**Background**

Contractors who spray small, steep or wet fields can't always bring in a tractor, and knapsack spraying is slow and exposes the worker. They need a battery-powered multi-rotor crop-spraying drone that two people can carry from a van, fill, fly and wash down at the field's edge.

**Goals**

- Lift 30 kg of spray liquid per flight, and hold it in the machine's own tank.
- Hover for at least 8 minutes at full load on one charge.
- Spray at least 7 L/min in all, without dripping after shut-off.
- Have total lift of at least 1.5 times the full take-off weight. If one rotor stops, enough lift must remain to set the machine down.
- Pack down by hand, without tools and with the propellers on, to stand on a van floor 1.6 m square.
- Allow batteries to be changed without tools and without moving the tank.
- Give the pilot a view ahead and behind, and keep its height above the crop.

**Constraints**

- Not over 3 m across in flight.
- Not over 40 kg with batteries and an empty tank.
- Filler opening of at least 70 mm, for cans and field hoses.
- Must stand a level landing at full load with twice its weight on the landing gear.
- In loaded hover, the machine's own currents may turn its compass heading by no more than 5°, in a level earth field of 20 µT.
- Used outdoors, in rain, spray mist and crop chemicals, and hosed down daily.
- 300 machines a year.
- The maker is a small metalworking firm that buys in its plastics. It has no equipment for working carbon laminate, and its tooling must suit short runs.

## Design

**What has to be lifted**

I set an empty mass of 32.9 kg, batteries included. With 30 kg of liquid that makes 63 kg. The maker can't work carbon laminate, so tubes and plates are aluminium, and my tally of the pieces comes nearer 36 kg, an estimate still to be weighed. I therefore check strength and lift at 66 kg, or 650 N.

Four rotors would be simplest, and within 3 m they could have 1.2 m propellers. But when one of four stops, the machine tips over. Eight would survive that, at the price of two more arms of about 3 kg each. I take six, 900 mm from the centre, so neighbours are also 900 mm apart. Propellers of 850 mm leave 50 mm between discs and make the machine 2 × (900 + 425) = 2,650 mm across.

At 63 kg each rotor lifts 103 N. Ideal power is 103^1.5/√(2 × 1.2 × 0.567) = 896 W. With a propeller efficiency of 0.70 and 0.87 for motor and controller, that is 1.47 kW each and 8.8 kW in all. At 2,700 rpm the shaft needs 4.5 N m, and at 66 kg about 4.8 N m. A frameless 96 × 16 mm outrunner rated at 5 N m, with a 10 N m peak, drives the propeller directly; a gearbox would only add something to seal.

I design every arm for 190 N of lift. That takes 4.5 × 190/103 = 8.3 N m at about 3,670 rpm and draws about 71 A, inside the controller's 120 A peak. But it is over the motor's lasting 5 N m and the 57 A that each outlet of the power board bears for long, so 190 N is a lift for short bursts.

Two 25.9 V, 28 Ah packs in series hold 1.45 kWh. Using 82 % of it gives 8.1 minutes at 63 kg. Power rises with mass to the power 1.5, so at 66 kg it is about 7.5 minutes.

**Arms that go down, not round**

Each arm breaks 440 mm from the centre, with 460 mm left to the rotor. Folding sideways on upright pins looks natural, but neighbouring hinges are only 440 mm apart, so each rotor would land on the next hinge. Downward folding avoids that and loads the joint well. The pin lies 32 mm under the tube's axis, so lift closes the joint faces above it. At 190 N the moment is 190 × 0.46 = 87 N m. Over the 55 mm from pin to sleeve top, the pin sees 1.6 kN. The latch on top holds only the arm's weight on the ground, about 10 N m over 62.5 mm, or 160 N. A finger can lift it.

An arm that is let go shouldn't drop. A disc spring clamps the two bronze bush flanges with about 3.1 kN. With dry friction of 0.2 to 0.3 at 5.3 mm mean radius on two faces, that brakes with 7 to 10 N m. The arm's own weight turns it with about 10 N m, so it stays, or sinks with most of its fall braked. Wet flanges may grip less, so this has to be tried after a wash, and a stronger spring fitted if the arm drops. At the higher friction the moving arm drags the pin round with 3,100 × 0.3 × 0.0053 = 4.9 N m. A 3 mm dowel in the fork, 9 mm from the pin's axis, passes through the pin's head and holds it with about 550 N. Without it the brake's setting would rely on thread lock, and a slack brake could drop an arm on someone's hand.

This fold sets the machine's height. The pivot is 578 mm above the floor and the arm's end cap reaches 533 mm beyond it, which leaves 45 mm. The blades must be parked 80° from their arms, all turned the same way, so that at each corner one tip passes above its neighbour. The lower tips then clear the floor by about 25 mm; a blade left along its arm would strike it.

The arm tube is 40 × 1.5 mm in 6061-T6. At the mouth of its root socket the moment is 190 × 0.628 = 119 N m, and the stress 119,000/1,683 = 71 MPa. A 30 mm tube would see 131 MPa, and its tip would rise 17 mm instead of 7 mm.

**A shallow box for the hub**

Six turned roots sit between two 3 mm plates, 50 mm apart. The arm's moment becomes a pair of forces in the plates: 190 × 0.78/0.053 = 2.8 kN, carried by a 6 mm dowel in each plate. Bearing stress is 2,800/(6 × 3) = 156 MPa. The plates are laser-cut, which needs no tooling, and the dowel holes are reamed afterwards on the mill. The power board lies between the plates; flight electronics stand on top, under a vacuum-formed ASA canopy held by one screw.

**Legs that also carry the tank**

Hanging the tank from the hub would send its load through the plates at every landing. I clamp it to the four legs instead, through two rails under its wings. A landing then takes it straight to the skids; in flight it still hangs from the lower plate, through the leg sockets. The legs are 22 × 1.5 mm tubes leaning 19°.

A 2 g landing puts 66 × 2 × 9.81/4 = 324 N, say 325 N, on each foot, 193 mm outboard of the leg's top. Without crossbars that would send 63 N m into the lower plate, or about 420 MPa across a 100 mm strip, and the plate would yield. With a crossbar 122 mm above the floor, the bar pulls with 325 × 193/460 = 136 N, and the leg bends with 11 N m just there, at 24 MPa.

The tank is rotomoulded HDPE, 3.5 mm thick, which suits 300 a year and resists the chemicals. Its bosses, neck and drain are welded on. The packs lie in a well in its top, near the machine's centre. With plugs and straps off, a pack lifts 38 mm and slides out aft over a low sill. The neck's bore is 82 mm at its narrowest.

**The shop's share**

Hinge halves and motor mounts have one main outline along the arm, so they start as extrusions and are milled. Roots, leg sockets and motor bases are turned first. Tees are milled from solid. Small covers, end caps and the tank cap are moulded. Whether their moulds and the extrusion dies pay at 300 machines a year isn't shown yet; toolmakers' prices have to be asked first. I buy motors' active parts, propellers, bearings, controllers, pump, nozzles, sensors and cameras.

**Liquid, leads and the compass**

The pump is rated at 8 L/min at 4 bar. Six flat-fan tips pass 1.35 L/min each at 4 bar, so at 3 bar they still give 6 × 1.35 × √0.75 = 7.0 L/min. That leaves 1 bar for the hoses. A diaphragm valve at each nozzle closes below 0.7 bar. Hoses run under the arms, and leads inside them with slack for the fold.

Each arm has its own 125 A fuse on the power board. It passes the controller's 120 A peak, so a sound rotor isn't stopped. The packs' fuses have to pass the current of all six arms, and alone they could let a shorted arm lead start a fire. The lead's 3.3 mm² of copper takes about 220,000 A²s to warm by 140 K; the fuse is bought to blow within 40,000 A²s.

Loaded hover draws 8,800/51.8 = 170 A. The main leads spread from 10 mm apart at the lower plate to 28 mm at the terminals. Taken as 18 mm apart, they make 2×10⁻⁷ × 170 × 0.018/0.16² = 24 µT at 160 mm, about as far as one can get from the terminals on the top deck. That is more than the earth's level field, so the compass goes low inside one of the rear legs. There I estimate 1.3 µT level, or 3.7° of error.

**Putting it together**

Landing gear comes first, with the compass and its lead already in the leg, then hub, deck, tank, arms, canopy, packs and propellers. In-line plugs let canopy and tank come off. Changing the compass means taking off the skid below it, which I accept.

**Check against the brief**

- 30 kg of liquid: missed. Lift and structure are sized for it, but the tank holds only about 15 L. It must grow to 30 L; its room above the ground and between the folded nozzles has to be worked out.
- 8 minutes' hover: missed by half a minute at 66 kg, with 7.5; only at 63 kg would it be met, with 8.1. It takes 32 Ah packs: 7.5 × 32/28 = 8.6 minutes at 66 kg, or 8.0 at 69 kg, so packs and tank may add 3 kg in all. With the same cells such packs are 114 × 32/28 = 130 mm tall, 16 mm more than those fitted, and when lifted over the sill they would strike the main leads. Well, leads and tank therefore have to be laid out together. At 69 kg nothing is left to spare, and each motor needs 4.8 × 69/66 = 5.0 N m, all of its lasting torque, so time and heating are to be tested in a hover at that weight.
- 7 L/min: to be tested with the hoses fitted. Drip: to be tested; the valves close at 0.7 bar.
- Lift: 6 × 190/650 = 1.75 times the weight, in short bursts; to be tested on a thrust stand.
- One rotor stopped: with its opposite idle, four give 760 N against 650 N. Each motor then works at about 7.1 N m, over its lasting 5 N m, so the pilot must land at once. Control and heating in that state are to be tested.
- Pack-down: met. The furthest blade tips lie on a circle of about 1.44 m, if the blades are parked properly.
- Battery change: met with the 28 Ah packs fitted, with straps and hand plugs. The 32 Ah packs can't be lifted out until the main leads are laid clear of them.
- View and height: a nose and a tail camera and a downward radar are fitted; height-keeping is to be tested.
- 3 m across: met, 2.65 m.
- 40 kg: to be tested on the scales; estimated at 36 kg, or up to 39 kg with the larger packs and tank.
- 70 mm filler: met, 82 mm.
- 2 g level landing: met in the legs, which see 121 MPa at the upper sockets even without the crossbars' help (325 × 0.172 = 56 N m), where 6061-T6 yields at about 240 MPa; the lower plate with the crossbars fitted, the skids and the joints are to be tested. Landing on one skid is harsher and isn't covered; on steep fields it can happen, so it has to be worked out before release.
- 5° heading: to be tested; estimated at 3.7° at 63 kg and, with 1.15 times the current, 4.3° at 69 kg. At higher currents the error grows. Both figures hold for the main leads as they run now, and must be worked out again when the leads are moved for the taller packs.
- Weather, washing and crop chemicals: to be tested. The tank's HDPE resists the chemicals, but solvents in some sprays can crack polycarbonate and ASA and swell EPDM. Lamp lenses, lead covers, canopy and seals must be soaked in the sprays used, and any that suffer made of another material.

One weak spot remains. There is no stop button: the pilot disarms by radio, then pulls the main plug. With the radio dead, that would mean reaching in among turning blades, so the flight controller is set to land and stop all six motors by itself when it loses the radio.

The larger tank and packs are not yet in the model that follows. I won't release the machine until they are, until the landing without radio and an arm's fuse on a shorted lead have been tried, and until a landing on one skid is worked out and the sums made at 66 kg are repeated at the new weight.

design.py (build123d, millimetres) builds the pieces and their assembly, and ends with product, the parts list, where each made piece names the folder of its shop programs. Its other words: bodies: what moves as one, the first standing still; joins: how the copies of a body hold; joints: a tree, each at 0 in the pose drawn; stops: copies that meet at the end of a range; springs: their two ends; cables: drawn only; order: each copy with the way it comes from, and how far; show: about six seconds of the product at work; carries: the load of its use; yearly: how many are made in a year; spec: the ratings, loads, sizes and flows of such a product; drives: what moves each axis; tools: tool points with their payload; balances: it walks, flies, swims or balances; tolerances: datums, sizes and fits that matter, by piece. Part 1 of 4:

FILE: design.py
"""Six-rotor crop sprayer with down-folding arms."""
import functools
import math

from build123d import *


# ---------------------------------------------------------------- layout
ARM_Z = 610
ROTOR_R = 900
FOLD_R = 440
ARM_ANGLES = [0, 60, 120, 180, 240, 300]
PROP_ANGLES = [87, -25, 26, 86, -36, 29]
ARM_D, ARM_WALL = 40, 1.5
SLIP, TUBE_PLAY, BOND_GAP, LEAD_IN = 0.1, 0.2, 0.3, 0.5
PITCH = {3: 0.5, 4: 0.7, 5: 0.8, 6: 1.0, 8: 1.25}  # ISO metric coarse
CLEAR = {3: 3.4, 4: 4.5, 5: 5.5}  # ISO 273 medium

# ---------------------------------------------------------------- centre frame
PLATE_T = 3
DECK_GAP = 50
LOWER_Z = ARM_Z - DECK_GAP / 2 - PLATE_T
FLOOR_Z = LOWER_Z + PLATE_T
TOP_Z = FLOOR_Z + DECK_GAP
DECK_Z = TOP_Z + PLATE_T
PLATE_QUARTER = [(164, 34), (117, 122), (55, 158), (36, 152)]
WINDOW_X, WINDOW_W, WINDOW_L, WINDOW_R, TRIM_T, TRIM_LIP = 62, 68, 76, 14, 1, 3
FINGER_R, FINGER_D, KEY_HOLE = 86, 34, 8  # to reach the arm plugs and the terminal screws
STANDOFF_D, STANDOFF_THREAD = 7, 8
STANDOFFS = [(sx * 87, sy * 50) for sx in (1, -1) for sy in (1, -1)]
WEB_Y, WEB_W, WEB_TAB_X, WEB_TAB_W = 145, 84, 22, 16
GROMMET_Y, GROMMET_D, GROMMET_BORE = 112, 30, 24
POST_D, POST_THREAD = 10, 11
BOARD_APOTHEM, BOARD_T, BOARD_HOLE_R, BOARD_LIFT, SPACER_BORE = 72, 3, 73, 6, 3.2
BOARD_Z = FLOOR_Z + BOARD_LIFT
BOARD_HOLES = [(BOARD_HOLE_R * math.cos(math.radians(a + 30)), BOARD_HOLE_R * math.sin(math.radians(a + 30))) for a in ARM_ANGLES]
TERMINAL_X, TERMINAL_Y, TERMINAL_W, TERMINAL_H, TERMINAL_THREAD = 14, -7, 16, 12, 11
PIN_FIELD, PIN_HOLE = (6, 2.54), 1.6  # rows and pitch of a terminal's pins
LUG_T, LUG_PALM, LUG_BARREL_D, LUG_REACH = 2.5, 15, 10, 26
BOOT_WALL, BOOT_LIFT, BOOT_H = 1.5, 4, 23
AUX_Y, AUX_X = 26, 14
PLUG_R, PLUG_L, PLUG_SOCKET_L, PLUG_PITCH, PLUG_LEGS, PLUG_LEG_HOLE = 76, 16, 20, 10.9, 24.6, 3.8  # XT90
VOLTS, ARM_AMPS = 51.8, 57  # what each outlet of the board bears without a break
FUSE_R, FUSE_L, FUSE_W, FUSE_H = 41, 12, 10, 6  # one inboard of each arm's socket
MANIFOLD_X, MANIFOLD_SCREW_Y = 104, 24

ROOT_R = 178  # outer face of the root's flange
ROOT_D, ROOT_WAIST_D, ROOT_BORE = 60, 42, 36
ROOT_BACK, ROOT_COLLAR, ROOT_WAIST_END, ROOT_FLANGE = -66, -50, -30, -9
ROOT_FLARE_D, ROOT_TIP_D, ROOT_LENGTH, ROOT_FLARE_R = 52, 43, 94, 1000
ROOT_SCREWS = [(x, y) for x in (-58, -22) for y in (-11, 11)]
ROOT_DOWEL_X, ROOT_DOWEL_D, ROOT_DOWEL_L = ROOT_SCREWS[0][0], 6, 10  # they carry the arm's moment into the plates
ROOT_DOWEL_BORE, PLATE_DOWEL_BORE = ROOT_DOWEL_D - 0.02, ROOT_DOWEL_D + 0.05
ROOT_PEG_X, ROOT_PEG_SEAT, ROOT_PEG_SEAT_D = 10, 24.5, 7  # clocks the tube while its bond cures
BUNG_X, BUNG_T, BUNG_GRIP, BUNG_SLOT = -48, 8, 1, (11.5, 4.2)  # keeps water in the tubes from the plugs

# ---------------------------------------------------------------- canopy (z from its rim)
CANOPY_Z, CANOPY_H, CANOPY_WALL, CANOPY_EDGE_R, CANOPY_DRAFT = 580, 145, 1.8, 5, 4
CANOPY_RIM = [(181, -36), (181, 36), (124, 127), (55, 167), (-55, 167)]  # rear half
BROW, CROWN_Y = (161, 80), 42
RIDGE_X, SHOULDER, EAVE = 80, (118, 136), (176, 80)
SCOOP_TIP, SCOOP_HEEL, SCOOP_TOE, SCOOP_TOP = (177, 35, 79), (95, 48, 106), (96, 118, 98), (82, 38, 142)
CHANNEL_Z, CHANNEL_HALF, CHANNEL_Y, CHANNEL_MOUTH, CHANNEL_LEAN = 135, 24, 45, (50, 161, 76), 6
NOTCH_D, NOTCH_FROM = 62, 140
NOSE_Z, NOSE_SCREW_X, NOSE_LEAD_D = 34, 24, 7
ANTENNA_Z, ANTENNA_ALONG, ANTENNA_HOLE, ANTENNA_OUT, ANTENNA_H = 36, 38, 6.5, 24, 92
NOSE_W, NOSE_H, NOSE_DEEP, NOSE_PIVOT, NOSE_CORNER_R = 82, 22, 22, 14, 6
BRACKET_T, BRACKET_BEND_R = 2, 2
PANEL_W, PANEL_H, PANEL_T, PANEL_R, RIVET_D, RIVET_HOLE, RIVET_EDGE = 88, 52, 1.5, 3, 2, 2.1, 4.5
PANEL_RIVETS = [(sx * (PANEL_W / 2 - RIVET_EDGE), sy * (PANEL_H / 2 - RIVET_EDGE)) for sx in (1, -1) for sy in (1, -1)]
POST_L = CANOPY_Z + CHANNEL_Z - CANOPY_WALL - DECK_Z

# ---------------------------------------------------------------- fold hinge (x from the joint face)
HINGE_D, HINGE_L, HINGE_FLANGE, HINGE_LEAD_D, HINGE_LEAD_EDGE, HINGE_BLEND = 46, 62, 16, 26, 1.5, 6.5
PIVOT_Z, PIVOT_D, KNUCKLE_R, FORK_W, FORK_GAP, TONGUE_W = -32, 8, 8.5, 30, 16.2, 14
PAD_Z = -HINGE_D / 2
HEEL, HEEL_Z, LUG_FOOT = PAD_Z - PIVOT_Z, -47, PIVOT_Z - KNUCKLE_R  # the heel is the stop of the folded arm
HEEL_CORNERS = [(-HEEL, PIVOT_Z), (-HEEL, HEEL_Z), (0, HEEL_Z), (HINGE_FLANGE, LUG_FOOT)]
HEEL_TANGENT = (-KNUCKLE_R ** 2 / HEEL, PIVOT_Z + KNUCKLE_R * math.sqrt(1 - (KNUCKLE_R / HEEL) ** 2))
RELIEF_D = 8
HINGE_SEAT_D, PIVOT_BORE, DOWEL_BORE = ARM_D + SLIP / 2, PIVOT_D + 0.02, 3.98
FOLD_RANGE = 90
BUSH_D, BUSH_L, BUSH_FLANGE_D, BUSH_FLANGE_T = 10, 6.5, 14, 1
# The fold is braked, so that an arm that is let go doesn't strike its stop: a disc spring draws the pin's collar onto one bush, and the other bush onto the fork's cheek, with 3100 N, dry.
PIN_HEAD_D, PIN_HEAD_T, PIN_THREAD_L, PIN_RELIEF, PIN_COLLAR_D, PIN_FREE = 24, 2.5, 14, 2, 12, 0.5
PIN_KEY_R = 9  # a dowel in the fork passes through the pin's head, so that the arm can't turn the pin and slacken the brake
DISC_D, DISC_BORE, DISC_T, DISC_CONE = 14, 6.4, 1.5, 0.35  # DIN 6796 M6; its cone is 0.5 when free
BRAKE_Y, COLLAR_BORE = TONGUE_W / 2 + BUSH_FLANGE_T, PIN_COLLAR_D + 0.02
GAP_Y = FORK_GAP / 2 - BRAKE_Y  # the gap's play lies on the collar's side
RIB_Y, RIB_H, PINCH_Y, PINCH_XS, PINCH_SEAT_Z, PINCH_SEAT_D = -31.5, 13, -26.5, (32, 53), 5, 6
SLIT_W, SLIT_SAW_D, SLIT_X, SLIT_Y = 1.5, 63, 43, -44
PEG_X = 38
LUG_W, LUG_Z, LUG_R, CATCH_LUG_L, LATCH_LUG_L, LATCH_GAP, LATCH_FLOOR = 18, 37, 4, 12, 22, 9.3, 24.5
LATCH_X, LATCH_Z, CATCH_X, DOWEL_D = 6, 30.5, -7, 4
LATCH_W, LATCH_RANGE, LATCH_BOSS_R, LATCH_TOP, LATCH_REACH, LATCH_TAIL, LATCH_KNOB_R = 9, 28, 5, 8.5, 41, 15, 3.5
THUMB_X, THUMB_H, THUMB_L, THUMB_UNDER = 22, 16, 12, 6
LATCH_REST, LATCH_TOE = 6, 5.5  # with the arm folded, the toe stops the hook so many degrees past shut
HOOK_DROP, HOOK_W, HOOK_TIP, HOOK_ROOF, HOOK_WEDGE, LATCH_BORE = 4, 12, 1.5, 3.6, 6, DOWEL_D + 0.05  # the wedge draws the joint tight
SPRING_X, SPRING_D, SPRING_WIRE, SPRING_FREE, SPRING_COILS = 16, 6, 0.8, 22, 9  # 17 N with the hook shut
SPRING_SEAT_D, SPRING_FOOT, SPRING_L = 6.5, 22, 16
INNER_TUBE_L = FOLD_R - HINGE_FLANGE - ROOT_R
TUBE_END = 70  # past the rotor axis
OUTER_TUBE_L = ROTOR_R + TUBE_END - FOLD_R - HINGE_FLANGE
TIE_RS, TIE_W, TIE_T, HOSE_D, HOSE_Z = (373, 507, 770), 5, 1.2, 8, -27

# ---------------------------------------------------------------- motor mount (from the rotor axis on the tube's axis)
MOUNT_W, MOUNT_TAIL, MOUNT_FRONT, MOUNT_TOP, MOUNT_CORNER_R, MOUNT_SPLIT = 56, -78, 48, 26, 3, 1
CLAMP_HALF, TAIL_SKIRT_Z, MOUNT_WINDOW_HALF, SADDLE_WINDOW_Z, CAP_WINDOW_Z = 46, 10, 24, 12, -8
CAP_BOTTOM, CAP_CHAMFER, CAP_SEAT_Z, CAP_SCALLOP_D, DROP_SEAT_Z, DROP_SEAT_D = -27, 15, -9, 8, -23, 10
MOUNT_SCREW_Y = 23.5
CLAMP_SCREWS = [(x, y) for x in (-35, 35) for y in (-MOUNT_SCREW_Y, MOUNT_SCREW_Y)]
HOUSING_SCREWS = [(x, y) for x in (-14, 14) for y in (-MOUNT_SCREW_Y, MOUNT_SCREW_Y)]
CLAMP_THREAD, SMALL_THREAD, CAP_KEY_HOLE = 12, 8, 4
LEAD_SLOT_X, LEAD_SLOT_L, LEAD_SLOT_W, LINER_WALL, LINER_H = -63, 26, 14, 1, 9.5  # through saddle and tube
POD_PEG_X, POD_PEG_D, POD_PEG_L, POD_PEG_BORE, POD_PEG_HOLE = 45, 3, 8, 2.98, 3.1  # sets the rotor's axis upright
HOUSING_BACK, HOUSING_H, HOUSING_ROOF = -50, 20, 3.5
POCKET_X, POCKET_L, POCKET_W, POCKET_R, POCKET_FLOOR, NOTCH_W, NOTCH_H = -3, 89, 40, 8, 22, 16, 11  # in housing and saddle
ESC_L, ESC_W, ESC_H, ESC_LEDGE_L, ESC_LEDGE_H = 86, 36, 18, 17.5, 11
PHASE_PLUG_D, PHASE_PLUG_H, PHASE_PCD, PHASE_HOLE, PHASE_BORE = 15, 8, 8.4, 16, 13
COVER_X, COVER_L, COVER_W, COVER_H, COVER_SCREW_Y, COVER_CORNER_R = -64, 28, 46, 18, 18, 4
COVER_GATE, GATE_RELIEF_D, GATE_RELIEF_DEEP = (2.2, 21.5), 3, 0.6  # room in the saddle for the stub of the cover's gate
LENS_W, LENS_H, LENS_DEEP, LENS_SCREW_Y, LENS_CORNER_R, LAMP_LEAD_D = 54, 15, 8, 22, 5, 6
SHELL_WALL, SHELL_DRAFT, SHELL_BOSS_D = 1.8, 3, 7
LAMP_W, LAMP_H, LAMP_T, LAMP_WIRE_Y = 32, 10, 1.6, 1.3
END_CAP_D, END_CAP_L, END_CAP_WALL, END_CAP_GRIP = 45, 24, 3, 1
END_CAP_DRAIN = 2.5  # empties a folded arm

# ---------------------------------------------------------------- motor (z from the base's underside)
MOTOR_Z = MOUNT_TOP + HOUSING_H
BASE_D, BASE_FLOOR, BASE_RIM_H, BASE_RIM_T = 98, 3, 14, 2
BASE_BOSS_D, BASE_SPIGOT_D, BASE_SPIGOT_H, BASE_H, BASE_WAIST_D = 54, 34, 2, 34, 24
MOTOR_PCD, MOTOR_THREAD, VENT_R, VENT_W, VENT_ARC = 44, 9, 37, 14, 56  # an inlet on each side of the housing
STATOR_D, STATOR_H, STATOR_BORE, STATOR_Z, STATOR_SLOTS, COIL_OVER = 96, 16, 40, 16, 36, 3.5
RING_D, RING_BORE, RING_Z, RING_H, AIR_GAP, MAGNETS = 104, 100.4, 15, 23, 0.4, 42
BEARING_BORE, BEARING_D, BEARING_W, BEARING_SPLIT = 12, 28, 8, 17.1  # 6001-2RS
BEARING_ZS = (4, BASE_H - BEARING_W)
WAVE_D, WAVE_BORE, WAVE_T, WAVE_GAP, WAVE_SQUEEZE = 27.4, 23.6, 0.3, 1.5, 0.3  # preloads the upper bearing, which floats
BELL_D, BELL_RIM_TOP, BELL_TOP, BELL_WEB, BELL_HUB_D, BELL_HUB_Z = 106, 44, 46, 2.5, 32, 36
FAN_SLOTS, FAN_SLOT_W = 18, 12
VANE_D, VANE_Z = 78, 37
BELL_Z, BELL_SPIGOT_H, BELL_SPIGOT_T, BELL_NOSE_D = RING_Z + RING_H, 2.5, 2.2, 16.5
SHAFT_HEAD_D, SHAFT_HEAD_T, SPIGOT_D, SPIGOT_L, SHAFT_THREAD, SHAFT_SHORT = 16, 3, 10, 16, 12, 0.2
RETAINER_D, RETAINER_BORE, RETAINER_T = 16.5, 5.2, 2
DISTANCE_D, DISTANCE_BORE, DISTANCE_L = 16, BEARING_BORE + SLIP, BEARING_ZS[1] - BEARING_ZS[0] - BEARING_W
PROP_PCD, SEAT_D, SEAT_H, WASHER_D, WASHER_T, WASHER_SINK, WASHER_SINK_D = 23, 32, 7, 40, 5, 3, 7.5
PROP_HUB_D, PROP_HUB_H = 42, 11
PROP_Z = BELL_TOP + SEAT_H
# radius, leading edge (across, up), trailing edge (across, up), thickness
BLADE = [(12, 15, 5.5, -15, 5.5, 8), (45, 19, 6.5, -15, 3.5, 9), (78, 26, 9.5, -25, -1, 8.5), (115, 31, 11, -47, -7, 8),
         (165, 31, 11, -53, -7, 7.5), (250, 26, 11, -44, -2, 6), (335, 22, 11, -31, 3, 4.5), (425, 18, 11.5, -20, 7.5, 2.6)]

# ---------------------------------------------------------------- drop tube and nozzle (z from the arm's axis)
DROP_SOCKET_D, DROP_SOCKET_L, DROP_SOCKET_DEEP, DROP_THREAD = 24, 62, 44, 10
DROP_D, DROP_WALL, DROP_L, DROP_SLOT_Z, DROP_SLOT_L, DROP_SLOT_W = 20, 1.5, 127, -112, 26, 8
DROP_TOP = CAP_BOTTOM - DROP_SOCKET_L + DROP_SOCKET_DEEP
NOZZLE_Z = DROP_TOP - DROP_L
NOZZLE_L, NOZZLE_THREAD_D, NOZZLE_THREAD_L, VALVE_Z = 40, 18, 10, -14
NOZZLE_SCREW_Z, NOZZLE_SCREW_HOLE = 7, 2.4
REDUCER_AT, REDUCER_SLOPE, REDUCER_L = (-47, 0, -64), 38, 40

# ---------------------------------------------------------------- landing gear (s along a leg from the skid's axis)
LEG_D, LEG_WALL = 22, 1.5
LEG_LEAN, LEG_Y, SKID_X, SKID_L = 19, 63, 320, 540
SLEEVE_D, SLEEVE_L, SLEEVE_Y = 42, 155, 105
SKID_Z = SLEEVE_D / 2
SIN, COS = math.sin(math.radians(LEG_LEAN)), math.cos(math.radians(LEG_LEAN))
LEG_SPAN = (LOWER_Z - SKID_Z) / COS
TEE_D, TEE_BRANCH_D, TEE_BLEND, TEE_BRANCH_L, TEE_BRANCH_FLOOR, TEE_BRANCH_BOLT = 28, 26, 3, 43, 17, 33
SKID_TEE_L, SKID_TEE_BOLT, BAR_TEE_L, BAR_TEE_BOLT = 56, 21, 50, -17
BOLT_SEAT, BOLT_SEAT_D, BOLT_HOLE = 12.5, 10, 3.2
BAR_S, CLAMP_S = 107, 327
BAR_Z = SKID_Z + BAR_S * COS
BAR_L = 2 * (SKID_X - BAR_S * SIN - TEE_BRANCH_FLOOR)
SOCKET_D, SOCKET_L, SOCKET_DEEP, SOCKET_BOLT, SOCKET_THREAD = 30, 64, 42, 20, 9
SOCKET_SCREWS = [(9, 0), (-4.5, 7.8), (-4.5, -7.8)]
SOCKET_X = SKID_X - LEG_SPAN * SIN
LEG_L = round(LEG_SPAN - SOCKET_L + SOCKET_DEEP - TEE_BRANCH_FLOOR - 0.3)
CLAMP_D, CLAMP_T, CLAMP_LUG_W, CLAMP_REACH, CLAMP_EAR_L, CLAMP_EAR_W, CLAMP_PINCH_X, CLAMP_BLEND = 30, 14, 16, 32, 23, 13, 18.5, 3.5
CLAMP_BORE, LEG_SEAT_D = LEG_D + SLIP / 2, LEG_D + TUBE_PLAY
LEG_TIE_SS, BUNDLE_D = (240, 420), 9
RAIL_W, RAIL_L, RAIL_T, RAIL_SLOT, RAIL_GRIP, RAIL_SLIDE = 26, 190, 6, (80, 10), 0.1, 1

# ---------------------------------------------------------------- compass (z from the foot of its leg)
COMPASS_LEG = 2
COMPASS_W, COMPASS_T, COMPASS_L, COMPASS_Z, COMPASS_PLAY = 12, 6, 26, 120, 0.5
CARRIER_D, CARRIER_L, CARRIER_BORE, CARRIER_BORE_L, CARRIER_DRAIN, CARRIER_SLOT = 18.4, 138, 13, 106, 8, (8, 5)
CARRIER_PIN_Z, CARRIER_SLOT_Z = TEE_BRANCH_BOLT - TEE_BRANCH_FLOOR, BAR_S + BAR_TEE_BOLT - TEE_BRANCH_FLOOR
O_RING_BORE, O_RING_CORD, O_RING_Z, O_RING_GROOVE_W = 15, 2.5, 112, 3.4  # keeps the carrier from rattling
WAY_X, WAY_D, WAY_DEEP = 1, 7, 25  # the lead's way through socket and lower plate, wide enough for its plug
WAY_SLEEVE_BORE, WAY_SLEEVE_L, WAY_SLEEVE_PROUD = 5, 28, 2

# ---------------------------------------------------------------- tank (in the product's frame)
TANK_WALL, TANK_EDGE_R, TANK_TOP, BELLY_Z, BELLY_R = 3.5, 10, 452, 365, 166
WING_GAP, WING_S, WING_BLEND = 16, CLAMP_S + RAIL_T, 8
TANK_HALF, KNEE_Z, TANK_DRAFT, CHIN_SLOPE = 175, 335, 3, 50  # rear half
CHEEK = [(128, 175, 335), (196, 108, 331), (112, 169, 452)]
WELL_W, WELL_L, WELL_Z, WELL_R = 232, 260, 365, 8  # floor
SILL_Z, SILL_W, SILL_EDGE_R = 408, 184, 6  # the packs leave aft over this sill
THROAT_W, THROAT = 84, [(-150, 362), (-165, 362), (-226, 425)]  # joins the spout to the roof, so that no air is trapped
PROW_W, PROW_Y, PROW_Z, CREASE_R = 26, -163, 298, 10  # the rib above the pump
NECK_Y, NECK_Z, NECK_TILT, NECK_D, NECK_L, NECK_PITCH, NECK_MOUTH, SPOUT_BLEND = -247, 472, 15, 104, 25, 4, 86, 8
SPOUT_D, SPOUT_R, SPOUT_MOUTH, NECK_SPIGOT_L, NECK_THROAT, NECK_THREAD_L, NECK_ROOT_D = 104, 6, 88, 5, 82, 19, 98.5  # neck welded on
# y, z, tilt, radius, slope of the wall
SPOUT = [(-233, 424, 15, 52.5, 16), (-198, 385, 10, 54, 38), (-100, 325, 0, 58, 57)]
SUMP_D, SUMP_Z, SUMP_R, SUMP_DRAFT = 84, 193, 6, 15
OUTLET_Y, OUTLET_D, GAUGE_Y, GAUGE_D = -15, 16, 18, 10
INSERT_D, INSERT_L, INSERT_FLANGE_D, INSERT_FLANGE_T = 10, 13, 15, 3
DRAIN_Y, DRAIN_D, DRAIN_WALL, DRAIN_L = 110, 12, 2, 122  # rain and wash water leave the battery well
PUMP_S, PUMP_FOOT_X, PUMP_FOOT_PITCH, PUMP_FOOT_T, PUMP_AXIS_H, PUMP_PORT_S = 62, 34, 39, 5, 33, 88
LID_D, LID_H, LID_WALL, LID_RIBS, LID_RELIEF, LID_VENT_X, LID_VENT_D = 110, 24, 3, 24, 5, -30, 8
LID_RIB_R, LID_RIB_H, LID_BEAD_D, LID_BEAD_W, LID_BEAD_H, LID_STUD_D, LID_STUD_H = 5, 0.9, 96, 3, 0.8, 4, 2.5
GASKET_T, GASKET_SQUEEZE = 3, 0.9  # closed-cell EPDM sponge
TRAY_W, TRAY_L, TRAY_SCREW_X, TRAY_SCREW_Y = 212, 236, 97, 88
PACK_W, PACK_L, PACK_H = 86, 230, 114
PACK_PLUG_Y, PACK_PLUG_H, HANDLE_W, HANDLE_OUT, HANDLE_BAR, HANDLE_Z = 83, 18, 80, 30, 7, 88
LEAD_D, POLE_PITCH, MAIN_W, MAIN_L, MAIN_NOSE = 9, 18, 20, 24, 12  # 25 mm2 leads and their plugs
TRAY_Z, PAD_T = WELL_Z + INSERT_FLANGE_T, 2
PACK_Z = TRAY_Z + PLATE_T + PAD_T
STRAP_Y, STRAP_W, STRAP_T = 40, 25, 1.5
TAIL_Z, TAIL_W, TAIL_UP, TAIL_DOWN, TAIL_DEEP = 362, 110, 36, 22, 76
TAIL_SCREWS = [(30, 4), (-30, 4), (0, -26)]
TAIL_HOLES = [(-45, 44), (-3, 44), (24, 52), (24, 68)]
METER_X, METER_Z, TEE_X, TEE_TIE_X, FEED_D, FEED_BORE = -205, 29, -198, 13, 10, 8
MAIN_PLUG_AT = (104, -100, 468)

UP = (Align.CENTER, Align.CENTER, Align.MIN)
DOWN = (Align.CENTER, Align.CENTER, Align.MAX)
CUT = Mode.SUBTRACT
BOTH = (1, -1)


def facing(origin, z, x=None):
    """A place whose z axis points the given way."""
    return Plane(origin, x_dir=x, z_dir=z).location


def half_section(*points):
    """The outline (radius, height) of a turned body."""
    with BuildSketch(Plane.XZ) as sketch:
        with BuildLine():
            Polyline(*points, close=True)
        make_face()
    return sketch.sketch


def tap_drill_depth(d, depth):
    return depth + 3 * PITCH[d]


def tapped(d, depth):
    """The room of a blind tapped hole, from z = 0 down."""
    core, floor = (d - PITCH[d]) / 2, -tap_drill_depth(d, depth)
    with BuildPart() as hole:
        revolve(half_section((0, 0), (d / 2, 0), (d / 2, -depth), (core, -depth), (core, floor), (0, floor - core * math.tan(math.radians(31)))))
    return hole.part


def bolt_circle(pcd, count=4, start=45):
    return [(pcd / 2 * math.cos(a), pcd / 2 * math.sin(a)) for a in (math.radians(start + 360 * k / count) for k in range(count))]


def facet(a, b, c, inside):
    """The plane through three points, facing away from a fourth."""
    a, b, c = Vector(a), Vector(b), Vector(c)
    normal = (b - a).cross(c - a).normalized()
    return Plane(a, z_dir=normal if normal.dot(Vector(inside) - a) < 0 else -normal)


def carved(solid, planes, inset):
    for plane in planes:
        solid = solid.split(plane.offset(-inset), keep=Keep.BOTTOM)
    return solid


# ================================================================ places
ARMS = [Pos(0, 0, ARM_Z) * Rot(0, 0, a) for a in ARM_ANGLES]
ROOTS = [arm * Pos(ROOT_R, 0, 0) for arm in ARMS]
FOLDS = [arm * Pos(FOLD_R, 0, 0) for arm in ARMS]
PODS = [arm * Pos(ROTOR_R, 0, 0) for arm in ARMS]
MOTORS = [pod * Pos(0, 0, MOTOR_Z) for pod in PODS]
ROTORS = [motor * Rot(0, 0, p - a) for motor, p, a in zip(MOTORS, PROP_ANGLES, ARM_ANGLES)]
SIDES = [Rot(0, 0, 0), Rot(0, 0, 180)]
# z along the leg, x outward
LEGS = [side * Pos(SKID_X, y, SKID_Z) * Rot(0, -LEG_LEAN, 0) for side in SIDES for y in (-LEG_Y, LEG_Y)]
SOCKET_TOPS = [side * Pos(SOCKET_X, y, LOWER_Z) for side in SIDES for y in (-LEG_Y, LEG_Y)]
CARRIER = LEGS[COMPASS_LEG] * Pos(0, 0, TEE_BRANCH_FLOOR)
LEAD_WAY = SOCKET_TOPS[COMPASS_LEG] * Pos(WAY_X, 0, 0)
SKID_TEES = [leg * facing((0, 0, 0), (s, 0, 0), (0, s, 0)) for leg, s in zip(LEGS, (-1, 1, -1, 1))]
BAR_TEES = [leg * facing((0, 0, BAR_S), (0, -1, 0), (0, 0, 1)) for leg in LEGS]
NECK = Pos(0, NECK_Y, NECK_Z) * Rot(NECK_TILT, 0, 0)
LID = NECK * Pos(0, 0, GASKET_T - GASKET_SQUEEZE)
# z out of the tank's wall, y up the chin's slope but down the back
CHIN = Pos(0, -TANK_HALF, KNEE_Z) * Rot(180 - CHIN_SLOPE, 0, 0) * Pos(0, -PUMP_S, 0)
PUMP = CHIN * Pos(0, 0, INSERT_FLANGE_T)
PUMP_FEET = [(s * PUMP_FOOT_X, y) for y in (0, -PUMP_FOOT_PITCH) for s in BOTH]
BACK = Pos(0, TANK_HALF - (TAIL_Z - KNEE_Z) * math.tan(math.radians(TANK_DRAFT)), TAIL_Z) * Rot(TANK_DRAFT - 90, 0, 0)
TAIL = BACK * Pos(0, 0, INSERT_FLANGE_T)
# under the tail bracket's shelf: y aft, z up
SHELF = TAIL * Pos(0, TAIL_DOWN, 0) * Rot(90, 0, 0)
TRAY_SCREWS = [(sx * TRAY_SCREW_X, sy * TRAY_SCREW_Y) for sx in BOTH for sy in BOTH]
INSERTS = [*(leg * facing((-CLAMP_REACH, 0, WING_S), (0, 0, -1)) for leg in LEGS), *(Pos(x, y, WELL_Z) for x, y in TRAY_SCREWS),
           *(CHIN * Pos(x, y, 0) for x, y in PUMP_FEET), *(BACK * Pos(x, y, 0) for x, y in TAIL_SCREWS)]


def on_skirt(a, b, along, height):
    """A place on the canopy's wall between two corners of its rim: z outward, y up the wall."""
    run = (Vector(b) - Vector(a)).normalized()
    return facing(Vector(a) + run * along, (run.Y, -run.X, 0), run) * Rot(-CANOPY_DRAFT, 0, 0) * Pos(0, height, 0)


CANOPY = Pos(0, 0, CANOPY_Z)
NOSE_WALL = Rot(0, 0, 180) * on_skirt(CANOPY_RIM[3], CANOPY_RIM[4], CANOPY_RIM[3][0], NOSE_Z)
ANTENNA_WALLS = [on_skirt(CANOPY_RIM[1], CANOPY_RIM[2], ANTENNA_ALONG, ANTENNA_Z),
                 on_skirt(*[(-x, y) for x, y in (CANOPY_RIM[2], CANOPY_RIM[1])], math.dist(*CANOPY_RIM[1:3]) - ANTENNA_ALONG, ANTENNA_Z)]
PANEL = CANOPY * NOSE_WALL
NOSE = PANEL * Pos(0, 0, PANEL_T)


def in_plan(place, x, y):
    point = (place * Pos(x, y, 0)).position
    return point.X, point.Y


ROOT_HOLES = [in_plan(root, x, y) for root in ROOTS for x, y in ROOT_SCREWS]
DOWEL_HOLES = [in_plan(root, ROOT_DOWEL_X, 0) for root in ROOTS]
TERMINALS = [(s * TERMINAL_X, TERMINAL_Y) for s in BOTH]
SOCKET_HOLES = [in_plan(top, x, y) for top in SOCKET_TOPS for x, y in SOCKET_SCREWS]
MANIFOLD_HOLES = [(sx * MANIFOLD_X, sy * MANIFOLD_SCREW_Y) for sx in BOTH for sy in BOTH]


# ================================================================ centre frame
def plate_outline():
    """Both centre plates: outline, holes for the roots and standoffs, slots for the webs."""
    half = PLATE_QUARTER + [(-x, y) for x, y in reversed(PLATE_QUARTER)]
    with BuildSketch() as sketch:
        Polygon(*half, *[(-x, -y) for x, y in half], align=None)
        fillet(sketch.vertices(), 6)
        with Locations(*ROOT_HOLES):
            Circle(CLEAR[4] / 2, mode=CUT)
        with Locations(*DOWEL_HOLES):
            Circle(PLATE_DOWEL_BORE / 2, mode=CUT)
        with Locations(*STANDOFFS):
            Circle(CLEAR[3] / 2, mode=CUT)
        with GridLocations(2 * WEB_TAB_X, 2 * WEB_Y, 2, 2):
            Rectangle(WEB_TAB_W + 0.4, PLATE_T + 0.3, mode=CUT)
    return sketch.sketch


def make_lower_plate():
    with BuildPart() as plate:
        extrude(plate_outline(), PLATE_T)
        with Locations(*SOCKET_HOLES):
            Hole(CLEAR[4] / 2)
        with Locations(*BOARD_HOLES, *MANIFOLD_HOLES):
            Hole(3 / 2)  # M3
        with Locations((0, GROMMET_Y), (0, -GROMMET_Y)):
            Hole(GROMMET_D / 2)
        with Locations(in_plan(LEAD_WAY, 0, 0)):
            Hole(WAY_D / 2)
    return plate.part


def make_top_plate():
    with BuildPart() as plate:
        extrude(plate_outline(), PLATE_T)
        with BuildSketch():
            with Locations((WINDOW_X, 0), (-WINDOW_X, 0)):
                RectangleRounded(WINDOW_W, WINDOW_L, WINDOW_R)
            with Locations(*[in_plan(Rot(0, 0, a), FINGER_R, 0) for a in ARM_ANGLES if a % 180]):
                Circle(FINGER_D / 2)
            with Locations(*TERMINALS):
                Circle(KEY_HOLE / 2)
            Circle(CLEAR[5] / 2)
        extrude(amount=PLATE_T, mode=CUT)
    return plate.part


def make_side_web():
    with BuildPart() as web:
        with BuildSketch():
            Rectangle(WEB_W, DECK_GAP - 0.3)
            with Locations((WEB_TAB_X, 0), (-WEB_TAB_X, 0)):
                Rectangle(WEB_TAB_W, DECK_GAP + 2 * PLATE_T - 0.6)
            with Locations((WEB_TAB_X - 2, 0), (2 - WEB_TAB_X, 0)):
                RectangleRounded(30, 30, 6, mode=CUT)
        extrude(amount=PLATE_T)
    return web.part


def pillar(d, length, thread, depth):
    with BuildPart() as part:
        Cylinder(d / 2, length, align=UP)
        chamfer(part.edges().filter_by(GeomType.CIRCLE), 0.4)
        with Locations(Pos(0, 0, length), Rot(180, 0, 0)):
            add(tapped(thread, depth), mode=CUT)
    return part.part


def make_standoff():
    return pillar(STANDOFF_D, DECK_GAP, 3, STANDOFF_THREAD)


def make_canopy_post():
    return pillar(POST_D, POST_L, 5, POST_THREAD)


def ring(outside, bore, height):
    with BuildPart() as part:
        Cylinder(outside / 2, height, align=UP)
        Hole(bore / 2)
    return part.part


def make_board_spacer():
    return ring(STANDOFF_D, SPACER_BORE, BOARD_LIFT)


def pin_field():
    rows, pitch = PIN_FIELD
    return GridLocations(pitch, pitch, rows, rows)


def make_power_board():
    with BuildPart() as board:
        with BuildSketch():
            RegularPolygon(BOARD_APOTHEM / math.cos(math.radians(30)), 6, rotation=30)
            with Locations(*BOARD_HOLES):
                Circle(SPACER_BORE / 2, mode=CUT)
            with PolarLocations(PLUG_R - PLUG_LEGS, 6):
                with GridLocations(0, PLUG_PITCH, 1, 2):
                    Circle(PLUG_LEG_HOLE / 2, mode=CUT)
            with Locations(*TERMINALS):
                with pin_field():
                    Circle(PIN_HOLE / 2, mode=CUT)
        extrude(amount=BOARD_T)
    return board.part


ROOT_OUTSIDE = [(ROOT_D / 2, ROOT_BACK), (ROOT_D / 2, ROOT_COLLAR), (ROOT_WAIST_D / 2, ROOT_COLLAR), (ROOT_WAIST_D / 2, ROOT_WAIST_END),
                (ROOT_D / 2, ROOT_WAIST_END), (ROOT_D / 2, -1), (ROOT_D / 2 - 1, 0), (ROOT_FLARE_D / 2 + 1, 0), (ROOT_FLARE_D / 2, 3), (ROOT_TIP_D / 2, ROOT_LENGTH)]


def make_arm_root():
    """The flared socket of an inner arm, with flats that lie between the centre plates."""
    seat = (ARM_D + BOND_GAP) / 2
    with BuildPart() as root:
        with BuildSketch(Plane.YX):
            with BuildLine():
                Polyline(ROOT_OUTSIDE[-1], (seat + LEAD_IN, ROOT_LENGTH), (seat, ROOT_LENGTH - LEAD_IN), (seat, 0), (ROOT_BORE / 2, 0), (ROOT_BORE / 2, ROOT_BACK), *ROOT_OUTSIDE[:-1])
                RadiusArc(*ROOT_OUTSIDE[-2:], ROOT_FLARE_R)
            make_face()
        revolve(axis=Axis.X)
        for turn in (0, 180):
            with Locations(Rot(turn, 0, 0) * Pos(ROOT_FLANGE, 0, DECK_GAP / 2)):
                Box(-ROOT_BACK, ROOT_D, 10, align=(Align.MAX, Align.CENTER, Align.MIN), mode=CUT)
        with Locations(*ROOT_SCREWS):
            Hole(4 / 2)  # M4
        with Locations((ROOT_DOWEL_X, 0)):
            Hole(ROOT_DOWEL_BORE / 2)
        with Locations((ROOT_PEG_X, 0, 0)):
            Cylinder(3 / 2, ROOT_D, align=DOWN, mode=CUT)  # M3
        with Locations((ROOT_PEG_X, 0, -ROOT_PEG_SEAT)):
            Cylinder(ROOT_PEG_SEAT_D / 2, 5, align=DOWN, mode=CUT)
    return root.part


def make_root_bung():
    with BuildPart() as bung:
        with BuildSketch():
            Circle((ROOT_BORE + BUNG_GRIP) / 2)
            SlotOverall(*BUNG_SLOT, rotation=90, mode=CUT)
        extrude(amount=BUNG_T)
    return bung.part


# ================================================================ canopy
@functools.cache
def canopy_body(inset=0):
    """The faceted shell's outside, or the room within it: skirt, roof, four scoops and the channel."""
    core, inside, sky = CANOPY_EDGE_R, (0, 0, 40), (100, 90, 200)
    skirt = [Plane(on_skirt(a, b, 0, 0)) for a, b in zip(CANOPY_RIM, CANOPY_RIM[1:])]
    roof = [Plane.XY.offset(CANOPY_H), facet((0, CROWN_Y, CANOPY_H), (1, CROWN_Y, CANOPY_H), (0, *BROW), inside)]
    steps = [(RIDGE_X, CANOPY_H), SHOULDER, EAVE]
    roof += [facet((x0, 0, z0), (x0, 1, z0), (x1, 0, z1), inside) for (x0, z0), (x1, z1) in zip(steps, steps[1:])]
    quarter = carved(Solid.make_box(200, 200, 200, Plane((0, 0, -10))), skirt + roof, core)
    air = Solid.make_box(400, 400, 200, Plane((-100, -100, 0)))
    scoop = [facet(SCOOP_TIP, SCOOP_HEEL, SCOOP_TOE, sky), facet(SCOOP_TOP, SCOOP_HEEL, SCOOP_TIP, sky), facet(SCOOP_TOP, SCOOP_HEEL, SCOOP_TOE, (150, 90, 200))]
    knee, middle, lip = (CHANNEL_HALF, CHANNEL_Y, CHANNEL_Z), (0, CHANNEL_Y, CHANNEL_Z), (CHANNEL_HALF + CHANNEL_LEAN, CHANNEL_Y, CANOPY_H)
    channels = [[facet(knee, end, lip, (0, 100, 200)), facet(knee, middle, end, (0, 100, 200))] for end in (CHANNEL_MOUTH, (CHANNEL_HALF, 0, CHANNEL_Z))]
    for planes in (scoop, *channels):
        quarter -= carved(air, planes, -core)
    half = quarter + quarter.mirror(Plane.YZ)
    return (half + half.mirror(Plane.XZ)).solid().offset_3d([], core - inset)


def make_canopy():
    with BuildPart() as canopy:
        add(canopy_body())
        add(canopy_body(CANOPY_WALL), mode=CUT)
        Box(500, 500, 50, align=DOWN, mode=CUT)
        for angle in ARM_ANGLES:
            with BuildSketch(Plane(Rot(0, 0, angle) * Plane.YZ.offset(NOTCH_FROM).location)):
                with Locations((0, ARM_Z - CANOPY_Z)):
                    Circle(NOTCH_D / 2)
                    Rectangle(NOTCH_D, 50, align=(Align.CENTER, Align.MAX))
            extrude(amount=50, mode=CUT)
        with Locations((0, 0, CHANNEL_Z)):
            Hole(CLEAR[5] / 2, 5)
        with Locations(*[NOSE_WALL * Pos(s * NOSE_SCREW_X, 0, 0) for s in BOTH]):
            Hole(CLEAR[3] / 2, 5)
        with Locations(NOSE_WALL):
            Hole(NOSE_LEAD_D / 2, 5)
        with Locations(*ANTENNA_WALLS):
            Hole(ANTENNA_HOLE / 2, 5)
        with Locations(*[NOSE_WALL * Pos(x, y, 0) for x, y in PANEL_RIVETS]):
            Hole(RIVET_HOLE / 2, 5)
    return canopy.part


def make_nose_panel():
    """The data plate, which also backs the camera's bracket."""
    with BuildPart() as panel:
        with BuildSketch():
            RectangleRounded(PANEL_W, PANEL_H, PANEL_R)
        extrude(amount=PANEL_T)
        with Locations(*PANEL_RIVETS):
            Hole(RIVET_HOLE / 2)
        with Locations((NOSE_SCREW_X, 0), (-NOSE_SCREW_X, 0)):
            Hole(CLEAR[3] / 2)
        Hole(NOSE_LEAD_D / 2)
    return panel.part


def bent_strip(points, width):
    """Bent sheet from the corners (x, z) of its outline: along its outside, then back along its inside."""
    with BuildPart() as strip:
        with BuildSketch(Plane.XZ) as profile:
            Polygon(*points, align=None)
            corners = len(points) // 2
            near = lambda picked: [v for v in profile.vertices() if any(math.dist((v.X, v.Y), p) < 0.01 for p in picked)]
            fillet(near(points[1:corners - 1]), BRACKET_BEND_R + BRACKET_T)
            fillet(near(points[corners + 1:-1]), BRACKET_BEND_R)
        extrude(amount=width / 2, both=True)
    return strip.part


def make_nose_bracket():
    inner, outer = NOSE_W / 2, NOSE_W / 2 + BRACKET_T
    with BuildPart() as bracket:
        add(bent_strip([(-outer, NOSE_DEEP), (-outer, 0), (outer, 0), (outer, NOSE_DEEP),
                        (inner, NOSE_DEEP), (inner, BRACKET_T), (-inner, BRACKET_T), (-inner, NOSE_DEEP)], NOSE_H))
        fillet(bracket.edges().filter_by(Axis.X).group_by(Axis.Z)[-1], NOSE_CORNER_R)
        with Locations((NOSE_SCREW_X, 0), (-NOSE_SCREW_X, 0)):
            Hole(CLEAR[3] / 2)
        Hole(NOSE_LEAD_D / 2)
        with Locations(facing((0, 0, NOSE_PIVOT), (1, 0, 0))):
            Hole(CLEAR[3] / 2)
    return bracket.part


def make_tail_bracket():
    """Lies on the tank's back at z = 0; the shelf stands out along z."""
    inner = TAIL_DOWN - BRACKET_T
    with BuildPart() as bracket:
        add(bent_strip([(-TAIL_UP, 0), (TAIL_DOWN, 0), (TAIL_DOWN, TAIL_DEEP), (inner, TAIL_DEEP), (inner, BRACKET_T), (-TAIL_UP, BRACKET_T)], TAIL_W), rotation=(0, 0, 90))
        with Locations(*TAIL_SCREWS):
            Hole(CLEAR[5] / 2)
        with Locations(*[facing((x, TAIL_DOWN, z), (0, 1, 0)) for x, z in TAIL_HOLES]):
            Hole(CLEAR[3] / 2, 4)
    return bracket.part


# ================================================================ arms and fold hinges
def tube(d, wall, length, holes=(), through=()):
    """Tube along x. holes: (x, d) in the upper wall; through: (x, d, turn about x) across both."""
    with BuildPart() as part:
        with BuildSketch(Plane.YZ):
            Circle(d / 2)
            Circle(d / 2 - wall, mode=CUT)
        extrude(amount=length)
        for x, size in holes:
            with Locations((x, 0, 0)):
                Cylinder(size / 2, d, align=UP, mode=CUT)
        for x, size, turn in through:
            with Locations(Pos(x, 0, 0) * Rot(turn, 0, 0)):
                Hole(size / 2)
    return part.part


PEG_HOLE = 3.2
INNER_TUBE_PEG = INNER_TUBE_L - PEG_X + HINGE_FLANGE
OUTER_TUBE_PEG = PEG_X - HINGE_FLANGE
OUTER_TUBE_SLOT = OUTER_TUBE_L - TUBE_END + LEAD_SLOT_X
OUTER_TUBE_POD = OUTER_TUBE_L - TUBE_END + POD_PEG_X


def make_inner_tube():
    with BuildPart() as arm:
        add(tube(ARM_D, ARM_WALL, INNER_TUBE_L, [(INNER_TUBE_PEG, PEG_HOLE)]))
        with Locations((ROOT_PEG_X, 0, 0)):
            Cylinder(PEG_HOLE / 2, ARM_D, align=DOWN, mode=CUT)
    return arm.part


def make_outer_tube():
    with BuildPart() as arm:
        add(tube(ARM_D, ARM_WALL, OUTER_TUBE_L, [(OUTER_TUBE_PEG, PEG_HOLE), (OUTER_TUBE_POD, POD_PEG_HOLE)]))
        with BuildSketch():
            with Locations((OUTER_TUBE_SLOT, 0)):
                SlotOverall(LEAD_SLOT_L, LEAD_SLOT_W)
        extrude(amount=ARM_D, mode=CUT)
    return arm.part

def hinge_section(lugs=False, foot=0):
    """The outline across the tube: sleeve and pinch rib, with the latch lugs, and the knuckle down to foot."""
    with BuildSketch(Plane.YZ) as sketch:
        Circle(HINGE_D / 2)
        Rectangle(-RIB_Y, RIB_H, align=(Align.MAX, Align.CENTER))
        if lugs:
            Rectangle(LUG_W, LUG_Z, align=(Align.CENTER, Align.MIN))
        if foot:
            Rectangle(FORK_W, -foot, align=(Align.CENTER, Align.MAX))
        fillet([v for v in sketch.vertices() if abs(math.hypot(v.X, v.Y) - HINGE_D / 2) < 0.01 and abs(v.Y) > 1], HINGE_BLEND)
    return sketch.sketch


def hinge_half(way, lug_length, dowel_x):
    """What both halves share; the tube lies toward way along x."""
    along = (way, 0, 0)
    with BuildPart() as half:
        extrude(hinge_section(), HINGE_L, dir=along)
        extrude(hinge_section(lugs=True), lug_length, dir=along)
        extrude(hinge_section(foot=LUG_FOOT), HINGE_FLANGE, dir=along)
        fillet(half.edges().filter_by(Axis.Y).group_by(Axis.Z)[-1], LUG_R)
        with Locations(facing((way * HINGE_L, 0, 0), along)):
            CounterBoreHole(HINGE_LEAD_D / 2, HINGE_SEAT_D / 2, HINGE_L - HINGE_FLANGE)
        chamfer([e for e in half.edges().filter_by(GeomType.CIRCLE) if abs(e.radius - ARM_D / 2) < 0.1 and abs(e.center().X) > HINGE_L - 0.1], LEAD_IN)
        chamfer([e for e in half.edges().filter_by(GeomType.CIRCLE) if abs(e.radius - HINGE_LEAD_D / 2) < 0.1], HINGE_LEAD_EDGE)
        with Locations((0, 0, LATCH_FLOOR)):
            Box(2 * HINGE_L, LATCH_GAP, LUG_Z, align=UP, mode=CUT)
        with Locations(facing((dowel_x, 0, LATCH_Z), (0, 1, 0))):
            Hole(DOWEL_BORE / 2)
        with Locations(facing((0, 0, PIVOT_Z + KNUCKLE_R + RELIEF_D / 2), (0, 1, 0))):
            Hole(RELIEF_D / 2)
        with BuildSketch():
            with Locations((way * SLIT_X, SLIT_Y)):
                Circle(SLIT_SAW_D / 2)
                Rectangle(HINGE_L, SLIT_SAW_D, align=(Align.MIN if way > 0 else Align.MAX, Align.CENTER))
        extrude(amount=SLIT_W / 2, both=True, mode=CUT)
        with Locations(*[(way * x, PINCH_Y, 0) for x in PINCH_XS]):
            Hole(3 / 2)  # M3
            Cylinder(CLEAR[3] / 2, HINGE_D, align=UP, mode=CUT)
            with Locations((0, 0, PINCH_SEAT_Z)):
                Cylinder(PINCH_SEAT_D / 2, HINGE_D, align=UP, mode=CUT)
        with Locations((way * PEG_X, 0, 0)):
            Cylinder(3 / 2, HINGE_D, align=UP, mode=CUT)  # M3
    return half.part


def make_hinge_fork():
    with BuildPart() as fork:
        add(hinge_half(-1, CATCH_LUG_L, CATCH_X))
        with Locations(facing((0, 0, PIVOT_Z), (0, 1, 0))):
            Cylinder(KNUCKLE_R, FORK_W)
            Hole(PIVOT_BORE / 2)
            Cylinder(COLLAR_BORE / 2, FORK_W, align=UP, mode=CUT)
        with Locations((0, GAP_Y, PAD_Z)):
            Box(2 * HINGE_L, FORK_GAP, HINGE_D, align=DOWN, mode=CUT)
        with Locations(facing((-PIN_KEY_R, FORK_W / 2, PIVOT_Z), (0, 1, 0))):
            Hole(POD_PEG_BORE / 2, FORK_W / 2)
    return fork.part


def make_hinge_tongue():
    with BuildPart() as tongue:
        add(hinge_half(1, LATCH_LUG_L, LATCH_X))
        with Locations((0, 0, PAD_Z)):
            Box(2 * HINGE_L, 2 * FORK_W, HINGE_D, align=DOWN, mode=CUT)
        with BuildSketch(Plane.XZ):
            with Locations((0, PIVOT_Z)):
                Circle(KNUCKLE_R)
            Polygon(*HEEL_CORNERS, (HINGE_FLANGE, PAD_Z), (RELIEF_D / 2, PAD_Z), (RELIEF_D / 2, PIVOT_Z), HEEL_TANGENT, align=None)
            with Locations((0, PAD_Z)):
                Rectangle(HINGE_FLANGE, KNUCKLE_R, align=(Align.MIN, Align.MAX))
            with Locations((0, PIVOT_Z + KNUCKLE_R + RELIEF_D / 2)):
                Circle(RELIEF_D / 2, mode=CUT)
        extrude(amount=TONGUE_W / 2, both=True)
        with Locations(facing((0, 0, PIVOT_Z), (0, 1, 0))):
            Hole(BUSH_D / 2)
        with Locations((SPRING_X, 0, SPRING_FOOT)):
            Cylinder(SPRING_SEAT_D / 2, 5, align=UP, mode=CUT)
    return tongue.part


BUSH_SEAT_R = BUSH_D / 2 + 0.02
BUSH_SECTION = [(BUSH_FLANGE_D / 2, BUSH_FLANGE_T), (BUSH_FLANGE_D / 2, 0), (BUSH_SEAT_R, 0), (BUSH_SEAT_R, 0.4 - BUSH_L), (BUSH_SEAT_R - 0.4, -BUSH_L)]
BUSH_BORE = PIVOT_D + 0.05


def make_hinge_bush():
    with BuildPart() as bush:
        revolve(half_section((BUSH_BORE / 2, BUSH_FLANGE_T), *BUSH_SECTION, (BUSH_BORE / 2, -BUSH_L)))
    return bush.part


PIN_COLLAR_L = FORK_W / 2 + PIN_FREE - BRAKE_Y  # the head stands clear of the fork
PIN_GRIP = FORK_W - PIN_RELIEF  # the journal ends inside the far cheek
PIN_SECTION = [(PIN_HEAD_D / 2 - 0.5, PIN_HEAD_T), (PIN_HEAD_D / 2, PIN_HEAD_T - 0.5), (PIN_HEAD_D / 2, 0), (PIN_COLLAR_D / 2 - 0.01, 0), (PIN_COLLAR_D / 2 - 0.01, 0.3 - PIN_COLLAR_L),
               (PIN_COLLAR_D / 2 - 0.31, -PIN_COLLAR_L), (PIVOT_D / 2 - 0.01, -PIN_COLLAR_L), (PIVOT_D / 2 - 0.01, 0.4 - PIN_GRIP),
               (PIVOT_D / 2 - 0.41, -PIN_GRIP), (2.3, -PIN_GRIP), (2.3, -PIN_GRIP - PIN_RELIEF), (3, -PIN_GRIP - PIN_RELIEF),
               (3, 0.7 - PIN_GRIP - PIN_THREAD_L), (2.3, -PIN_GRIP - PIN_THREAD_L)]
DISC_STACK = DISC_T + DISC_CONE


def make_hinge_pin():
    with BuildPart() as pin:
        revolve(half_section((0, PIN_HEAD_T), *PIN_SECTION, (0, -PIN_GRIP - PIN_THREAD_L)))
        with Locations((-PIN_KEY_R, 0, 0)):
            Hole(POD_PEG_HOLE / 2)
    return pin.part


def make_disc_spring():
    with BuildPart() as spring:
        revolve(half_section((DISC_D / 2, 0), (DISC_D / 2, DISC_T), (DISC_BORE / 2, DISC_T + DISC_CONE), (DISC_BORE / 2, DISC_CONE)))
    return spring.part


# the tail's corner meets the slot's floor at one end of the latch's travel, and the toe at the other
LATCH_HEEL = (LATCH_FLOOR - LATCH_Z + LATCH_TAIL * math.sin(math.radians(LATCH_RANGE))) / math.cos(math.radians(LATCH_RANGE))
LATCH_SOLE = (LATCH_FLOOR - LATCH_Z + LATCH_TOE * math.sin(math.radians(LATCH_REST))) / math.cos(math.radians(LATCH_REST))
LATCH_SEAT = SPRING_FOOT + SPRING_L - LATCH_Z


def make_latch():
    """Hook, finger lever and thumb tail, about the pivot; the hook's ramp is its lead-in, and its face is an eccentric that wedges on the catch pin."""
    span, wedge = LATCH_X - CATCH_X, math.radians(HOOK_WEDGE)
    cam = span / math.cos(wedge) + DOWEL_D / 2
    face = lambda z: -math.sqrt(cam ** 2 - (z + span * math.tan(wedge)) ** 2)
    throat, tip, ramp, toe = (face(HOOK_ROOF), HOOK_ROOF), (face(-HOOK_DROP), -HOOK_DROP), (face(0) - HOOK_W, HOOK_ROOF), (-LATCH_TOE, HOOK_ROOF)
    thumb, neck = [(THUMB_X, THUMB_H), (THUMB_X - THUMB_L, THUMB_H)], (-LATCH_TOE, LATCH_TOP + 1)
    with BuildPart() as latch:
        with BuildSketch(Plane.XZ) as outline:
            with BuildLine():
                Polyline(throat, toe, (-LATCH_TOE, LATCH_SOLE), (0, -LATCH_BOSS_R), (0, LATCH_HEEL), (LATCH_TAIL, LATCH_HEEL), (THUMB_X, THUMB_UNDER), *thumb, neck,
                         (face(0), LATCH_TOP), (-LATCH_REACH, LATCH_TOP), (-LATCH_REACH, HOOK_ROOF), ramp, (tip[0] - HOOK_TIP, tip[1]), tip)
                RadiusArc(tip, throat, cam)
            make_face()
            Circle(LATCH_BOSS_R)
            with Locations((-LATCH_REACH, (LATCH_TOP + HOOK_ROOF) / 2)):
                Circle(LATCH_KNOB_R)
            at = lambda x, z, r=0.01: [v for v in outline.vertices() if math.dist((v.X, v.Y), (x, z)) < r]
            fillet(at(*thumb[0]) + at(*thumb[1]) + at(*neck) + at(*ramp), 4)
            fillet(at(*throat) + at(*toe) + at(LATCH_BOSS_R, LATCH_HEEL, 0.3) + at(2.5 - LATCH_REACH, HOOK_ROOF, 0.3) + at(2.5 - LATCH_REACH, LATCH_TOP, 0.3), DOWEL_D / 2)
            Circle(LATCH_BORE / 2, mode=CUT)
        extrude(amount=LATCH_W / 2, both=True)
        with Locations((SPRING_X - LATCH_X, 0, LATCH_SEAT)):
            Cylinder(SPRING_SEAT_D / 2, 8, align=DOWN, mode=CUT)
    return latch.part


def make_latch_spring():
    return ring(SPRING_D, SPRING_D - 2 * SPRING_WIRE, SPRING_L)


# ================================================================ motor mount
def mount_section(bottom, top, corner=0):
    """The extruded section of the saddle or the cap, with its seat for the tube."""
    with BuildSketch(Plane.YZ) as sketch:
        with Locations((0, (bottom + top) / 2)):
            Rectangle(MOUNT_W, top - bottom)
        if corner:
            chamfer(sketch.vertices().group_by(Axis.Y)[0], corner)
        Circle(ARM_D / 2, mode=CUT)
    return sketch.sketch


def make_mount_saddle():
    with BuildPart() as saddle:
        extrude(mount_section(MOUNT_SPLIT, MOUNT_TOP), -MOUNT_TAIL, both=True)
        with BuildSketch():
            with Locations(((MOUNT_FRONT + MOUNT_TAIL) / 2, 0)):
                RectangleRounded(MOUNT_FRONT - MOUNT_TAIL, MOUNT_W, MOUNT_CORNER_R)
            with Locations((LEAD_SLOT_X, 0)):
                SlotOverall(LEAD_SLOT_L, LEAD_SLOT_W, mode=CUT)
            with Locations(*HOUSING_SCREWS):
                Circle(CLEAR[3] / 2, mode=CUT)
        extrude(amount=MOUNT_TOP, mode=Mode.INTERSECT)
        Box(2 * MOUNT_WINDOW_HALF, 2 * MOUNT_W, SADDLE_WINDOW_Z, align=UP, mode=CUT)
        with Locations((-CLAMP_HALF, 0, 0)):
            Box(MOUNT_W, 2 * MOUNT_W, TAIL_SKIRT_Z, align=(Align.MAX, Align.CENTER, Align.MIN), mode=CUT)
        with Locations(*[facing((x, y, MOUNT_SPLIT), (0, 0, -1)) for x, y in CLAMP_SCREWS]):
            add(tapped(4, CLAMP_THREAD), mode=CUT)
        with Locations(*[(COVER_X, s * COVER_SCREW_Y, MOUNT_TOP) for s in BOTH]):
            add(tapped(3, SMALL_THREAD), mode=CUT)
        with Locations(Pos(COVER_X, 0, MOUNT_TOP) * Pos(*COVER_GATE)):
            Hole(GATE_RELIEF_D / 2, GATE_RELIEF_DEEP)
        with BuildSketch(Plane.XY.offset(POCKET_FLOOR)):
            with Locations((POCKET_X, 0)):
                RectangleRounded(POCKET_L, POCKET_W, POCKET_R)
        extrude(amount=MOUNT_TOP, mode=CUT)
        with Locations((POD_PEG_X, 0)):
            Hole(POD_PEG_BORE / 2)
    return saddle.part


def make_mount_cap():
    with BuildPart() as cap:
        extrude(mount_section(CAP_BOTTOM, -MOUNT_SPLIT, CAP_CHAMFER), CLAMP_HALF, both=True)
        Box(2 * MOUNT_WINDOW_HALF, 2 * MOUNT_W, -CAP_WINDOW_Z, align=DOWN, mode=CUT)
        with BuildSketch(Plane.XY.offset(CAP_SEAT_Z)):
            with Locations(*[(x, y + math.copysign(5, y)) for x, y in CLAMP_SCREWS]):
                SlotCenterToCenter(10, CAP_SCALLOP_D, rotation=90)
        extrude(amount=CAP_BOTTOM, mode=CUT)
        with Locations(*CLAMP_SCREWS):
            Hole(CLEAR[4] / 2)
        with Locations(*HOUSING_SCREWS):
            Hole(CAP_KEY_HOLE / 2)  # for the key of the housing screws
        CounterBoreHole(CLEAR[5] / 2, DROP_SEAT_D / 2, -DROP_SEAT_Z)
    return cap.part
